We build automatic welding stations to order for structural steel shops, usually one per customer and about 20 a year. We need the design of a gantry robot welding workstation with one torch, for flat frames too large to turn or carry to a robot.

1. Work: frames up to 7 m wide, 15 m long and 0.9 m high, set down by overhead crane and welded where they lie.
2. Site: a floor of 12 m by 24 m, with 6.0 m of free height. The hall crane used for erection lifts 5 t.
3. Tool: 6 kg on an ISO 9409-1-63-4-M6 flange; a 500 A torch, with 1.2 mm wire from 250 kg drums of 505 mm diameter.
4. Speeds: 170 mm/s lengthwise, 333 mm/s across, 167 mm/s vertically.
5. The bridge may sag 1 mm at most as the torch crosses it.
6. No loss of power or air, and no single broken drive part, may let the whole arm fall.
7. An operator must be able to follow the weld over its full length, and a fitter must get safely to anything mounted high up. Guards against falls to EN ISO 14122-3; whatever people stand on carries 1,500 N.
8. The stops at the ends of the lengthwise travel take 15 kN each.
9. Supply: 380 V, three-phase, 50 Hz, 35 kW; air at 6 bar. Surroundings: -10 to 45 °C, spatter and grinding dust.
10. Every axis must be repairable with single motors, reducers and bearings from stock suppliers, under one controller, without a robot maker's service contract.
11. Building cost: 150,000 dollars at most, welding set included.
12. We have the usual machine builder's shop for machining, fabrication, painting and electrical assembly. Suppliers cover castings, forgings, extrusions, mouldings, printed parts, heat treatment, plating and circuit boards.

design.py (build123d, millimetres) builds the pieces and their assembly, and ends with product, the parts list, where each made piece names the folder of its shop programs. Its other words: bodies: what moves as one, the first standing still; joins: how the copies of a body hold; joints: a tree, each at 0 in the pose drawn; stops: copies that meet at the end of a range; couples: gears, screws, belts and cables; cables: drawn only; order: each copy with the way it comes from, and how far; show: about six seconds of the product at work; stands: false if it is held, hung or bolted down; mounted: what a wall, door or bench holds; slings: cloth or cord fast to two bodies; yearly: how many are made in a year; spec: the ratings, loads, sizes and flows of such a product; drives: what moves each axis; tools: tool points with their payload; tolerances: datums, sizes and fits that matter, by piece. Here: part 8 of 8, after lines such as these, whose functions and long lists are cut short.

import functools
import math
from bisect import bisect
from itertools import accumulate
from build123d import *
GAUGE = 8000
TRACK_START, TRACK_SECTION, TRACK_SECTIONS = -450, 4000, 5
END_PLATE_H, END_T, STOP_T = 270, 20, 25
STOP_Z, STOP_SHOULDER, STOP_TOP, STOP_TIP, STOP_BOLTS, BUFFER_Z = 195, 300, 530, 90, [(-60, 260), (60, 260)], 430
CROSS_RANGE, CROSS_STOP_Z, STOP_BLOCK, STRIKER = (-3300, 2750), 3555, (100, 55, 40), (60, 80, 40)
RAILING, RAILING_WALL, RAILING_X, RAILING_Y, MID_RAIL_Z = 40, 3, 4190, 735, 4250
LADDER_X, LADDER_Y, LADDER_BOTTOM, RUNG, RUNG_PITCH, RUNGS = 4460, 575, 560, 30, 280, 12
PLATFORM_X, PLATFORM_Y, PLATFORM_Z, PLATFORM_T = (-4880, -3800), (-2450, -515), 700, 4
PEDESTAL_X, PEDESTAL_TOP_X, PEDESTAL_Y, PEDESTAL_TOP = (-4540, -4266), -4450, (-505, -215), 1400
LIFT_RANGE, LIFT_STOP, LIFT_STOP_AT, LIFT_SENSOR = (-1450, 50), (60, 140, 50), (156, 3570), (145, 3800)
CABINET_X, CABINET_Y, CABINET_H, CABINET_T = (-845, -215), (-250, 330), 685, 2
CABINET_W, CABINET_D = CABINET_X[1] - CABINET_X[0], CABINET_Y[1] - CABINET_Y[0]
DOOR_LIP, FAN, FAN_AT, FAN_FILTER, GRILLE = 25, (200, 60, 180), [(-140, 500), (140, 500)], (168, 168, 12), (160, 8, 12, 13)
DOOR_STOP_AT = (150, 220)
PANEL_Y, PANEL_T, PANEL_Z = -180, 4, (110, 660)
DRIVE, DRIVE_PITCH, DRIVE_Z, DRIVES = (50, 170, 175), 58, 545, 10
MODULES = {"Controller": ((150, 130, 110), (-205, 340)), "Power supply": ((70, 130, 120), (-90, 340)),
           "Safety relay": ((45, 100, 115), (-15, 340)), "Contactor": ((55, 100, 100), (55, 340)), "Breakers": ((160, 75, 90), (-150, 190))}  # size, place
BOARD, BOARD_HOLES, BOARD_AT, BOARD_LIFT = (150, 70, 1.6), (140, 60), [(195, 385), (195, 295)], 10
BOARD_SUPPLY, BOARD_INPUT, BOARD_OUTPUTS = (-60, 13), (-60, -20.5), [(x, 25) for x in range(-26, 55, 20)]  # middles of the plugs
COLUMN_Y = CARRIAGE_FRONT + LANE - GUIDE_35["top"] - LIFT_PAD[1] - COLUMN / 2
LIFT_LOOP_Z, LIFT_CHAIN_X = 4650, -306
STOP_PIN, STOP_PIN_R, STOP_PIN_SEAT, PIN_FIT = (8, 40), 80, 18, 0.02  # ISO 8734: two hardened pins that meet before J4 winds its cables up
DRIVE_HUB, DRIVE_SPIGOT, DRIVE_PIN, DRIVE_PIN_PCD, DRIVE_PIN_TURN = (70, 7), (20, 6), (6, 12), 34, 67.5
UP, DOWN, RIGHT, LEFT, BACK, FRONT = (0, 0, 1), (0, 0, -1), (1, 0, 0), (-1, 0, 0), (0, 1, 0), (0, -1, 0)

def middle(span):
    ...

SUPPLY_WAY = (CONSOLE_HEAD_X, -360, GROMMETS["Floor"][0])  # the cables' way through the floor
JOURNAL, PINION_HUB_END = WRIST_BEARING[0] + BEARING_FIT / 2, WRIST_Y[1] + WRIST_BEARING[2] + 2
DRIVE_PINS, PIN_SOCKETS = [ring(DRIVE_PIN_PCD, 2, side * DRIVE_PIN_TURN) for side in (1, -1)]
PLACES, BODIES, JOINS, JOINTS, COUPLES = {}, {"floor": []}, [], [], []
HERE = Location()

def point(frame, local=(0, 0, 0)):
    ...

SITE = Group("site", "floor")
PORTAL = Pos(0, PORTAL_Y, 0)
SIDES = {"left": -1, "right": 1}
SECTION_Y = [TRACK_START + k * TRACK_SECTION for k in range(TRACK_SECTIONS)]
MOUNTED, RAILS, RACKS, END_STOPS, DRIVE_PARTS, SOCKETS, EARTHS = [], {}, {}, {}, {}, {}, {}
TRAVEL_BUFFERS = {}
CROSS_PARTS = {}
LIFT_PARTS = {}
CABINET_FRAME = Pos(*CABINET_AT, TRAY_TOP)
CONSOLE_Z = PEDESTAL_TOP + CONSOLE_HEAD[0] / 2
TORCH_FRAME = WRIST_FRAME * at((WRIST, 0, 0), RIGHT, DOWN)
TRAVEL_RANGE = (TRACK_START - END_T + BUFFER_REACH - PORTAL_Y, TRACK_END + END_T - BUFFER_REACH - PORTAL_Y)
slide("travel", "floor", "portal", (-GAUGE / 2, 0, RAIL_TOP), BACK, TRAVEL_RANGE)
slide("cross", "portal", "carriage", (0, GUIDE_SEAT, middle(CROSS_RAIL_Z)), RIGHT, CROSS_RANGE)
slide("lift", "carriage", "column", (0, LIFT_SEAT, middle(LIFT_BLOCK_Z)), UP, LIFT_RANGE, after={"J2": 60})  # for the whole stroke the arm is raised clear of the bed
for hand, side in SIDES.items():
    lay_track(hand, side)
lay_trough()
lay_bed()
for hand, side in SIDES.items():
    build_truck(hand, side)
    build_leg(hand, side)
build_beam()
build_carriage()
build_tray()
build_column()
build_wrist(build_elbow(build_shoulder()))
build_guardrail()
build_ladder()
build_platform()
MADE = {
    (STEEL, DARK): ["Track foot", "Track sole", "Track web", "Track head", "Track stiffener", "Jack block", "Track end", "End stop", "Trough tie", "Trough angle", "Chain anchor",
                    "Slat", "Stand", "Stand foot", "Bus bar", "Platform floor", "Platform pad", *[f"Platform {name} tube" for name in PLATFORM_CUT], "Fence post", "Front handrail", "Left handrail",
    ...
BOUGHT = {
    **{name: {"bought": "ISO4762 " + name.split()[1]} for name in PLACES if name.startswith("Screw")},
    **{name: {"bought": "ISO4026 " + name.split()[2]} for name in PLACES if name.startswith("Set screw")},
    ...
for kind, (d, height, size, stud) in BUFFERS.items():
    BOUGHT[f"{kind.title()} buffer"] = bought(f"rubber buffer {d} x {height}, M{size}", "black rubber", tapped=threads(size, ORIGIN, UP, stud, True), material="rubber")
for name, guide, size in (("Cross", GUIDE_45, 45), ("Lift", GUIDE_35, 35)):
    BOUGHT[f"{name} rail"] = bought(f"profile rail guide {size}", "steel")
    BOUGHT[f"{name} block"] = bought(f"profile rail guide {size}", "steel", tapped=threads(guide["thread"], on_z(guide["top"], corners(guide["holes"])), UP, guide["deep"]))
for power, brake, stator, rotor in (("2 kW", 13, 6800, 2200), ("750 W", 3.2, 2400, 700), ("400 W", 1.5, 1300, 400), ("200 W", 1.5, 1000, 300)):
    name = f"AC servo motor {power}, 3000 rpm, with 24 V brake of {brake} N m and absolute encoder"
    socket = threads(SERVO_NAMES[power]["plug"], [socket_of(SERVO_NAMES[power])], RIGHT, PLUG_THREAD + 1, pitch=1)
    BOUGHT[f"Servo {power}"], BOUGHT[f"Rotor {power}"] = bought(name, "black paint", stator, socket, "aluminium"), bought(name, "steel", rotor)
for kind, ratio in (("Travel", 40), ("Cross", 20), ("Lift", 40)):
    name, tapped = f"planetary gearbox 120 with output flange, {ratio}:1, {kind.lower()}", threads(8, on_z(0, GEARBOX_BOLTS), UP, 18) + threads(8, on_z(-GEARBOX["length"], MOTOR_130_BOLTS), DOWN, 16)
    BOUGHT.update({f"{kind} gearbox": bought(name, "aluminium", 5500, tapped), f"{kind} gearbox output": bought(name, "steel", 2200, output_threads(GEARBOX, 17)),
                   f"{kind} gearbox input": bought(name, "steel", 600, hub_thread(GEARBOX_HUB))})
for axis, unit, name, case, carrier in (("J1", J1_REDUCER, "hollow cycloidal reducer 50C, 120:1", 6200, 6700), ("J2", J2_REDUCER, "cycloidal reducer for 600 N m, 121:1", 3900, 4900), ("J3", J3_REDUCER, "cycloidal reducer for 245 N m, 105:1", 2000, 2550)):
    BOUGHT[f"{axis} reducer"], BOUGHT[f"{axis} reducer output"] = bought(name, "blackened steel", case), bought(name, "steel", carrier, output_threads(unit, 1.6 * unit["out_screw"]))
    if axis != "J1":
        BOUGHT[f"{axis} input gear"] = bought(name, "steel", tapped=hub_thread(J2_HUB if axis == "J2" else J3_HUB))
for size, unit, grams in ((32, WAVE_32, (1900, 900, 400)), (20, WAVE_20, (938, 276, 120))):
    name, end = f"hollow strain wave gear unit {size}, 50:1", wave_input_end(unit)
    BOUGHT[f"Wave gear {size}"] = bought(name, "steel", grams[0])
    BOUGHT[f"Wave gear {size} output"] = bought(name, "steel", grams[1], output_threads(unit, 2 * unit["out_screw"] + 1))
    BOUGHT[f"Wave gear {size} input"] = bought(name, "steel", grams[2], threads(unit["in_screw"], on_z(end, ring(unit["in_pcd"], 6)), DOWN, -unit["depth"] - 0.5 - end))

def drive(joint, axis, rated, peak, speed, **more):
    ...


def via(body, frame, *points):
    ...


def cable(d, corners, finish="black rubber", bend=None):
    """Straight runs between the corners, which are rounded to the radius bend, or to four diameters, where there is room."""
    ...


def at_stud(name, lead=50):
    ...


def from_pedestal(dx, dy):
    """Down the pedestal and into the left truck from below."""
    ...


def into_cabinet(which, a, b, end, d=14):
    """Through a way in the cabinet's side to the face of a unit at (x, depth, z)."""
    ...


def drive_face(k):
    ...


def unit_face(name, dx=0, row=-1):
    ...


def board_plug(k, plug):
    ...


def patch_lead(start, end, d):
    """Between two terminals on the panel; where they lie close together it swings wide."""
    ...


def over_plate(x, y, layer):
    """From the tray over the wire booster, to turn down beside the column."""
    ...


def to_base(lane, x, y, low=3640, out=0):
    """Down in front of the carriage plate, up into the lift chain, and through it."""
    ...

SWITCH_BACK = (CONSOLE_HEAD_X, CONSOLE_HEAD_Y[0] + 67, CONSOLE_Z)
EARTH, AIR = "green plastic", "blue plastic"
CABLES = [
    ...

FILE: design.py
    *[patch_lead(unit_face("Safety relay", 16 * k - 8), board_plug(k, BOARD_SUPPLY), 5) for k in range(len(BOARD_AT))],
    *[patch_lead(unit_face("Controller", 20 * k, 0), board_plug(k, BOARD_INPUT), 6) for k in range(len(BOARD_AT))],
    *[patch_lead(board_plug(k // len(BOARD_OUTPUTS), plug), drive_face(k)[:2] + (DRIVE_Z - DRIVE[2] / 3 + 14,), 4) for k, plug in enumerate(BOARD_OUTPUTS * len(BOARD_AT))],
    *[cable(4, via("carriage", PORTAL * CABINET_FRAME, (x / 14 - 90, PANEL_Y + 130, 340), (x / 14 - 90, 180, 340), (x, CABINET_D / 2 - 30, 360), (x, CABINET_D / 2 - 30, z - FAN[0] / 2))) for x, z in FAN_AT],
    cable(5, via("carriage", PORTAL * CABINET_FRAME, *[(DOOR_STOP_AT[0], CABINET_D / 2 + y, DOOR_STOP_AT[1]) for y in (CABINET_T, -60)], *[(MODULES["Safety relay"][1][0] + 12, PANEL_Y + y, 340) for y in (180, 100)])),
    cable(6, via("floor", HERE, (-GAUGE / 2 - 160, SECTION_Y[2] + 150, 0), (-GAUGE / 2 - 160, SECTION_Y[2] + 150, 105)) + at_stud("track"), EARTH),
    cable(6, via("portal", PORTAL, SWITCH_BACK, (SWITCH_BACK[0], SWITCH_BACK[1] + 80, CONSOLE_Z)) + at_stud("console", 30), EARTH),
    cable(6, at_stud("console", 30)[::-1] + via("portal", PORTAL, (SUPPLY_WAY[0] - 34, SUPPLY_WAY[1] + 12, PEDESTAL_TOP + 40)) + from_pedestal(-34, 12) + at_stud("truck", 34), EARTH),
    cable(6, via("carriage", PORTAL * CABINET_FRAME, *[(MODULES["Breakers"][1][0], PANEL_Y + y, 160) for y in (75, 120)]) + at_stud("panel", 100), EARTH),
    cable(6, at_stud("panel", 150)[::-1] + at_stud("door", 100), EARTH),
    cable(6, at_stud("panel", 200)[::-1] + into_cabinet(1, -14, -28, (0, 0, 0))[1::-1] + at_stud("tray", 60), EARTH),
    cable(6, at_stud("tray", 60)[::-1] + over_plate(-134, -917, 12) + to_base(-81, -134, -917) + via("column", PORTAL, (LIFT_CHAIN_X + 81, COLUMN_Y - 125, 3110)) + at_stud("column"), EARTH),
]
product = {
    "name": "Gantry robot welding workstation",
    "yearly": 20,
    "pieces": {**{name: {"folder": name.lower().replace(" ", "_"), "material": material, "finish": finish} for (material, finish), names in MADE.items() for name in names}, **BOUGHT},
    "bodies": BODIES,
    "joins": JOINS,
    "joints": JOINTS,
    "couples": COUPLES,
    "stops": [*[{"joint": "travel", "at": end, "between": [TRAVEL_BUFFERS[hand][k], END_STOPS[hand][k]]} for hand in SIDES for k, end in enumerate(TRAVEL_RANGE)],
              *[{"joint": "cross", "at": end, "between": [CROSS_PARTS["striker"], buffer]} for end, buffer in zip(CROSS_RANGE, CROSS_PARTS["buffers"])],
              *[{"joint": "lift", "at": end, "between": [dog, buffer]} for end, dog, buffer in zip(LIFT_RANGE, LIFT_PARTS["dogs"], LIFT_PARTS["buffers"])]],
    "slings": [[f"Bellows-{k}", "carriage", "portal"] for k in (1, 2)],
    "drives": [drive("travel", "left travel", 12000, 24000, 170), drive("cross", "cross", 3000, 8000, 333), drive("lift", "lift", 6000, 12000, 167),
               drive("J1", "J1", 490, 1200, 240), drive("J2", "J2", 600, 1400, 240), drive("J3", "J3", 200, 500, 260),
               drive("J4", "J4", 70, 210, 400), drive("J5", "J5", 25, 56, 400), drive("J6", "J6", 20, 56, 700, **{"with": "J5"})],
    "tools": [{"on": "Tool flange-1", "at": point(TORCH_FRAME), "payload_kg": 6}],
    "cables": CABLES,
    "order": SITE.steps,
    "stands": False,
    "mounted": MOUNTED,
    "tolerances": {"together": [["Wrist", "Wrist cheek"]],  # their dowel holes
                   **{name: {"features": [{"at": [round(x, 2), round(y, 2), z], "d": DRIVE_PIN[0] + fit, "position": 0.02} for x, y in pins]}
                      for name, pins, z, fit in (("Drive hub", DRIVE_PINS, DRIVE_HUB[1] - 2, -PIN_FIT), ("Pinion hub", PIN_SOCKETS, PINION_HUB_END - 2, PIN_FIT))}},
    "show": [{"move": {"travel": -2520, "cross": -1500, "lift": -300, "J1": 60, "J2": 10, "J3": 30, "J6": 100}, "seconds": 1.5},
             {"move": {"lift": -880, "J2": 45, "J3": 70, "J4": 20, "J5": -50, "J6": 160}, "seconds": 1.2},
             {"move": {"cross": 1800, "J1": 120, "J4": -20, "J6": 200}, "seconds": 2.5, "steady": True},
             {"move": {"travel": 0, "cross": 0, "lift": 0, "J1": 0, "J2": 0, "J3": 0, "J4": 0, "J5": 0, "J6": 0}, "seconds": 1.5}],
    "spec": {"grams": 17000000,
             "volts": 380, "watts": 35000, "celsius": [-10, 45],
             "loads": [{"on": "Platform floor-1", "newtons": 1500, "way": DOWN, "at": point(PORTAL, (middle(PLATFORM_X), PLATFORM_Y[0] + 200, PLATFORM_Z))},
                       {"on": "Rung-1", "newtons": 1500, "way": DOWN, "at": point(PORTAL, (LADDER_X, 0, LADDER_BOTTOM + RAILING + RUNG / 2))},
                       {"on": END_STOPS["left"][0], "newtons": 15000, "way": FRONT, "at": [-GAUGE / 2, TRACK_START - END_T, BUFFER_Z]}]},
}
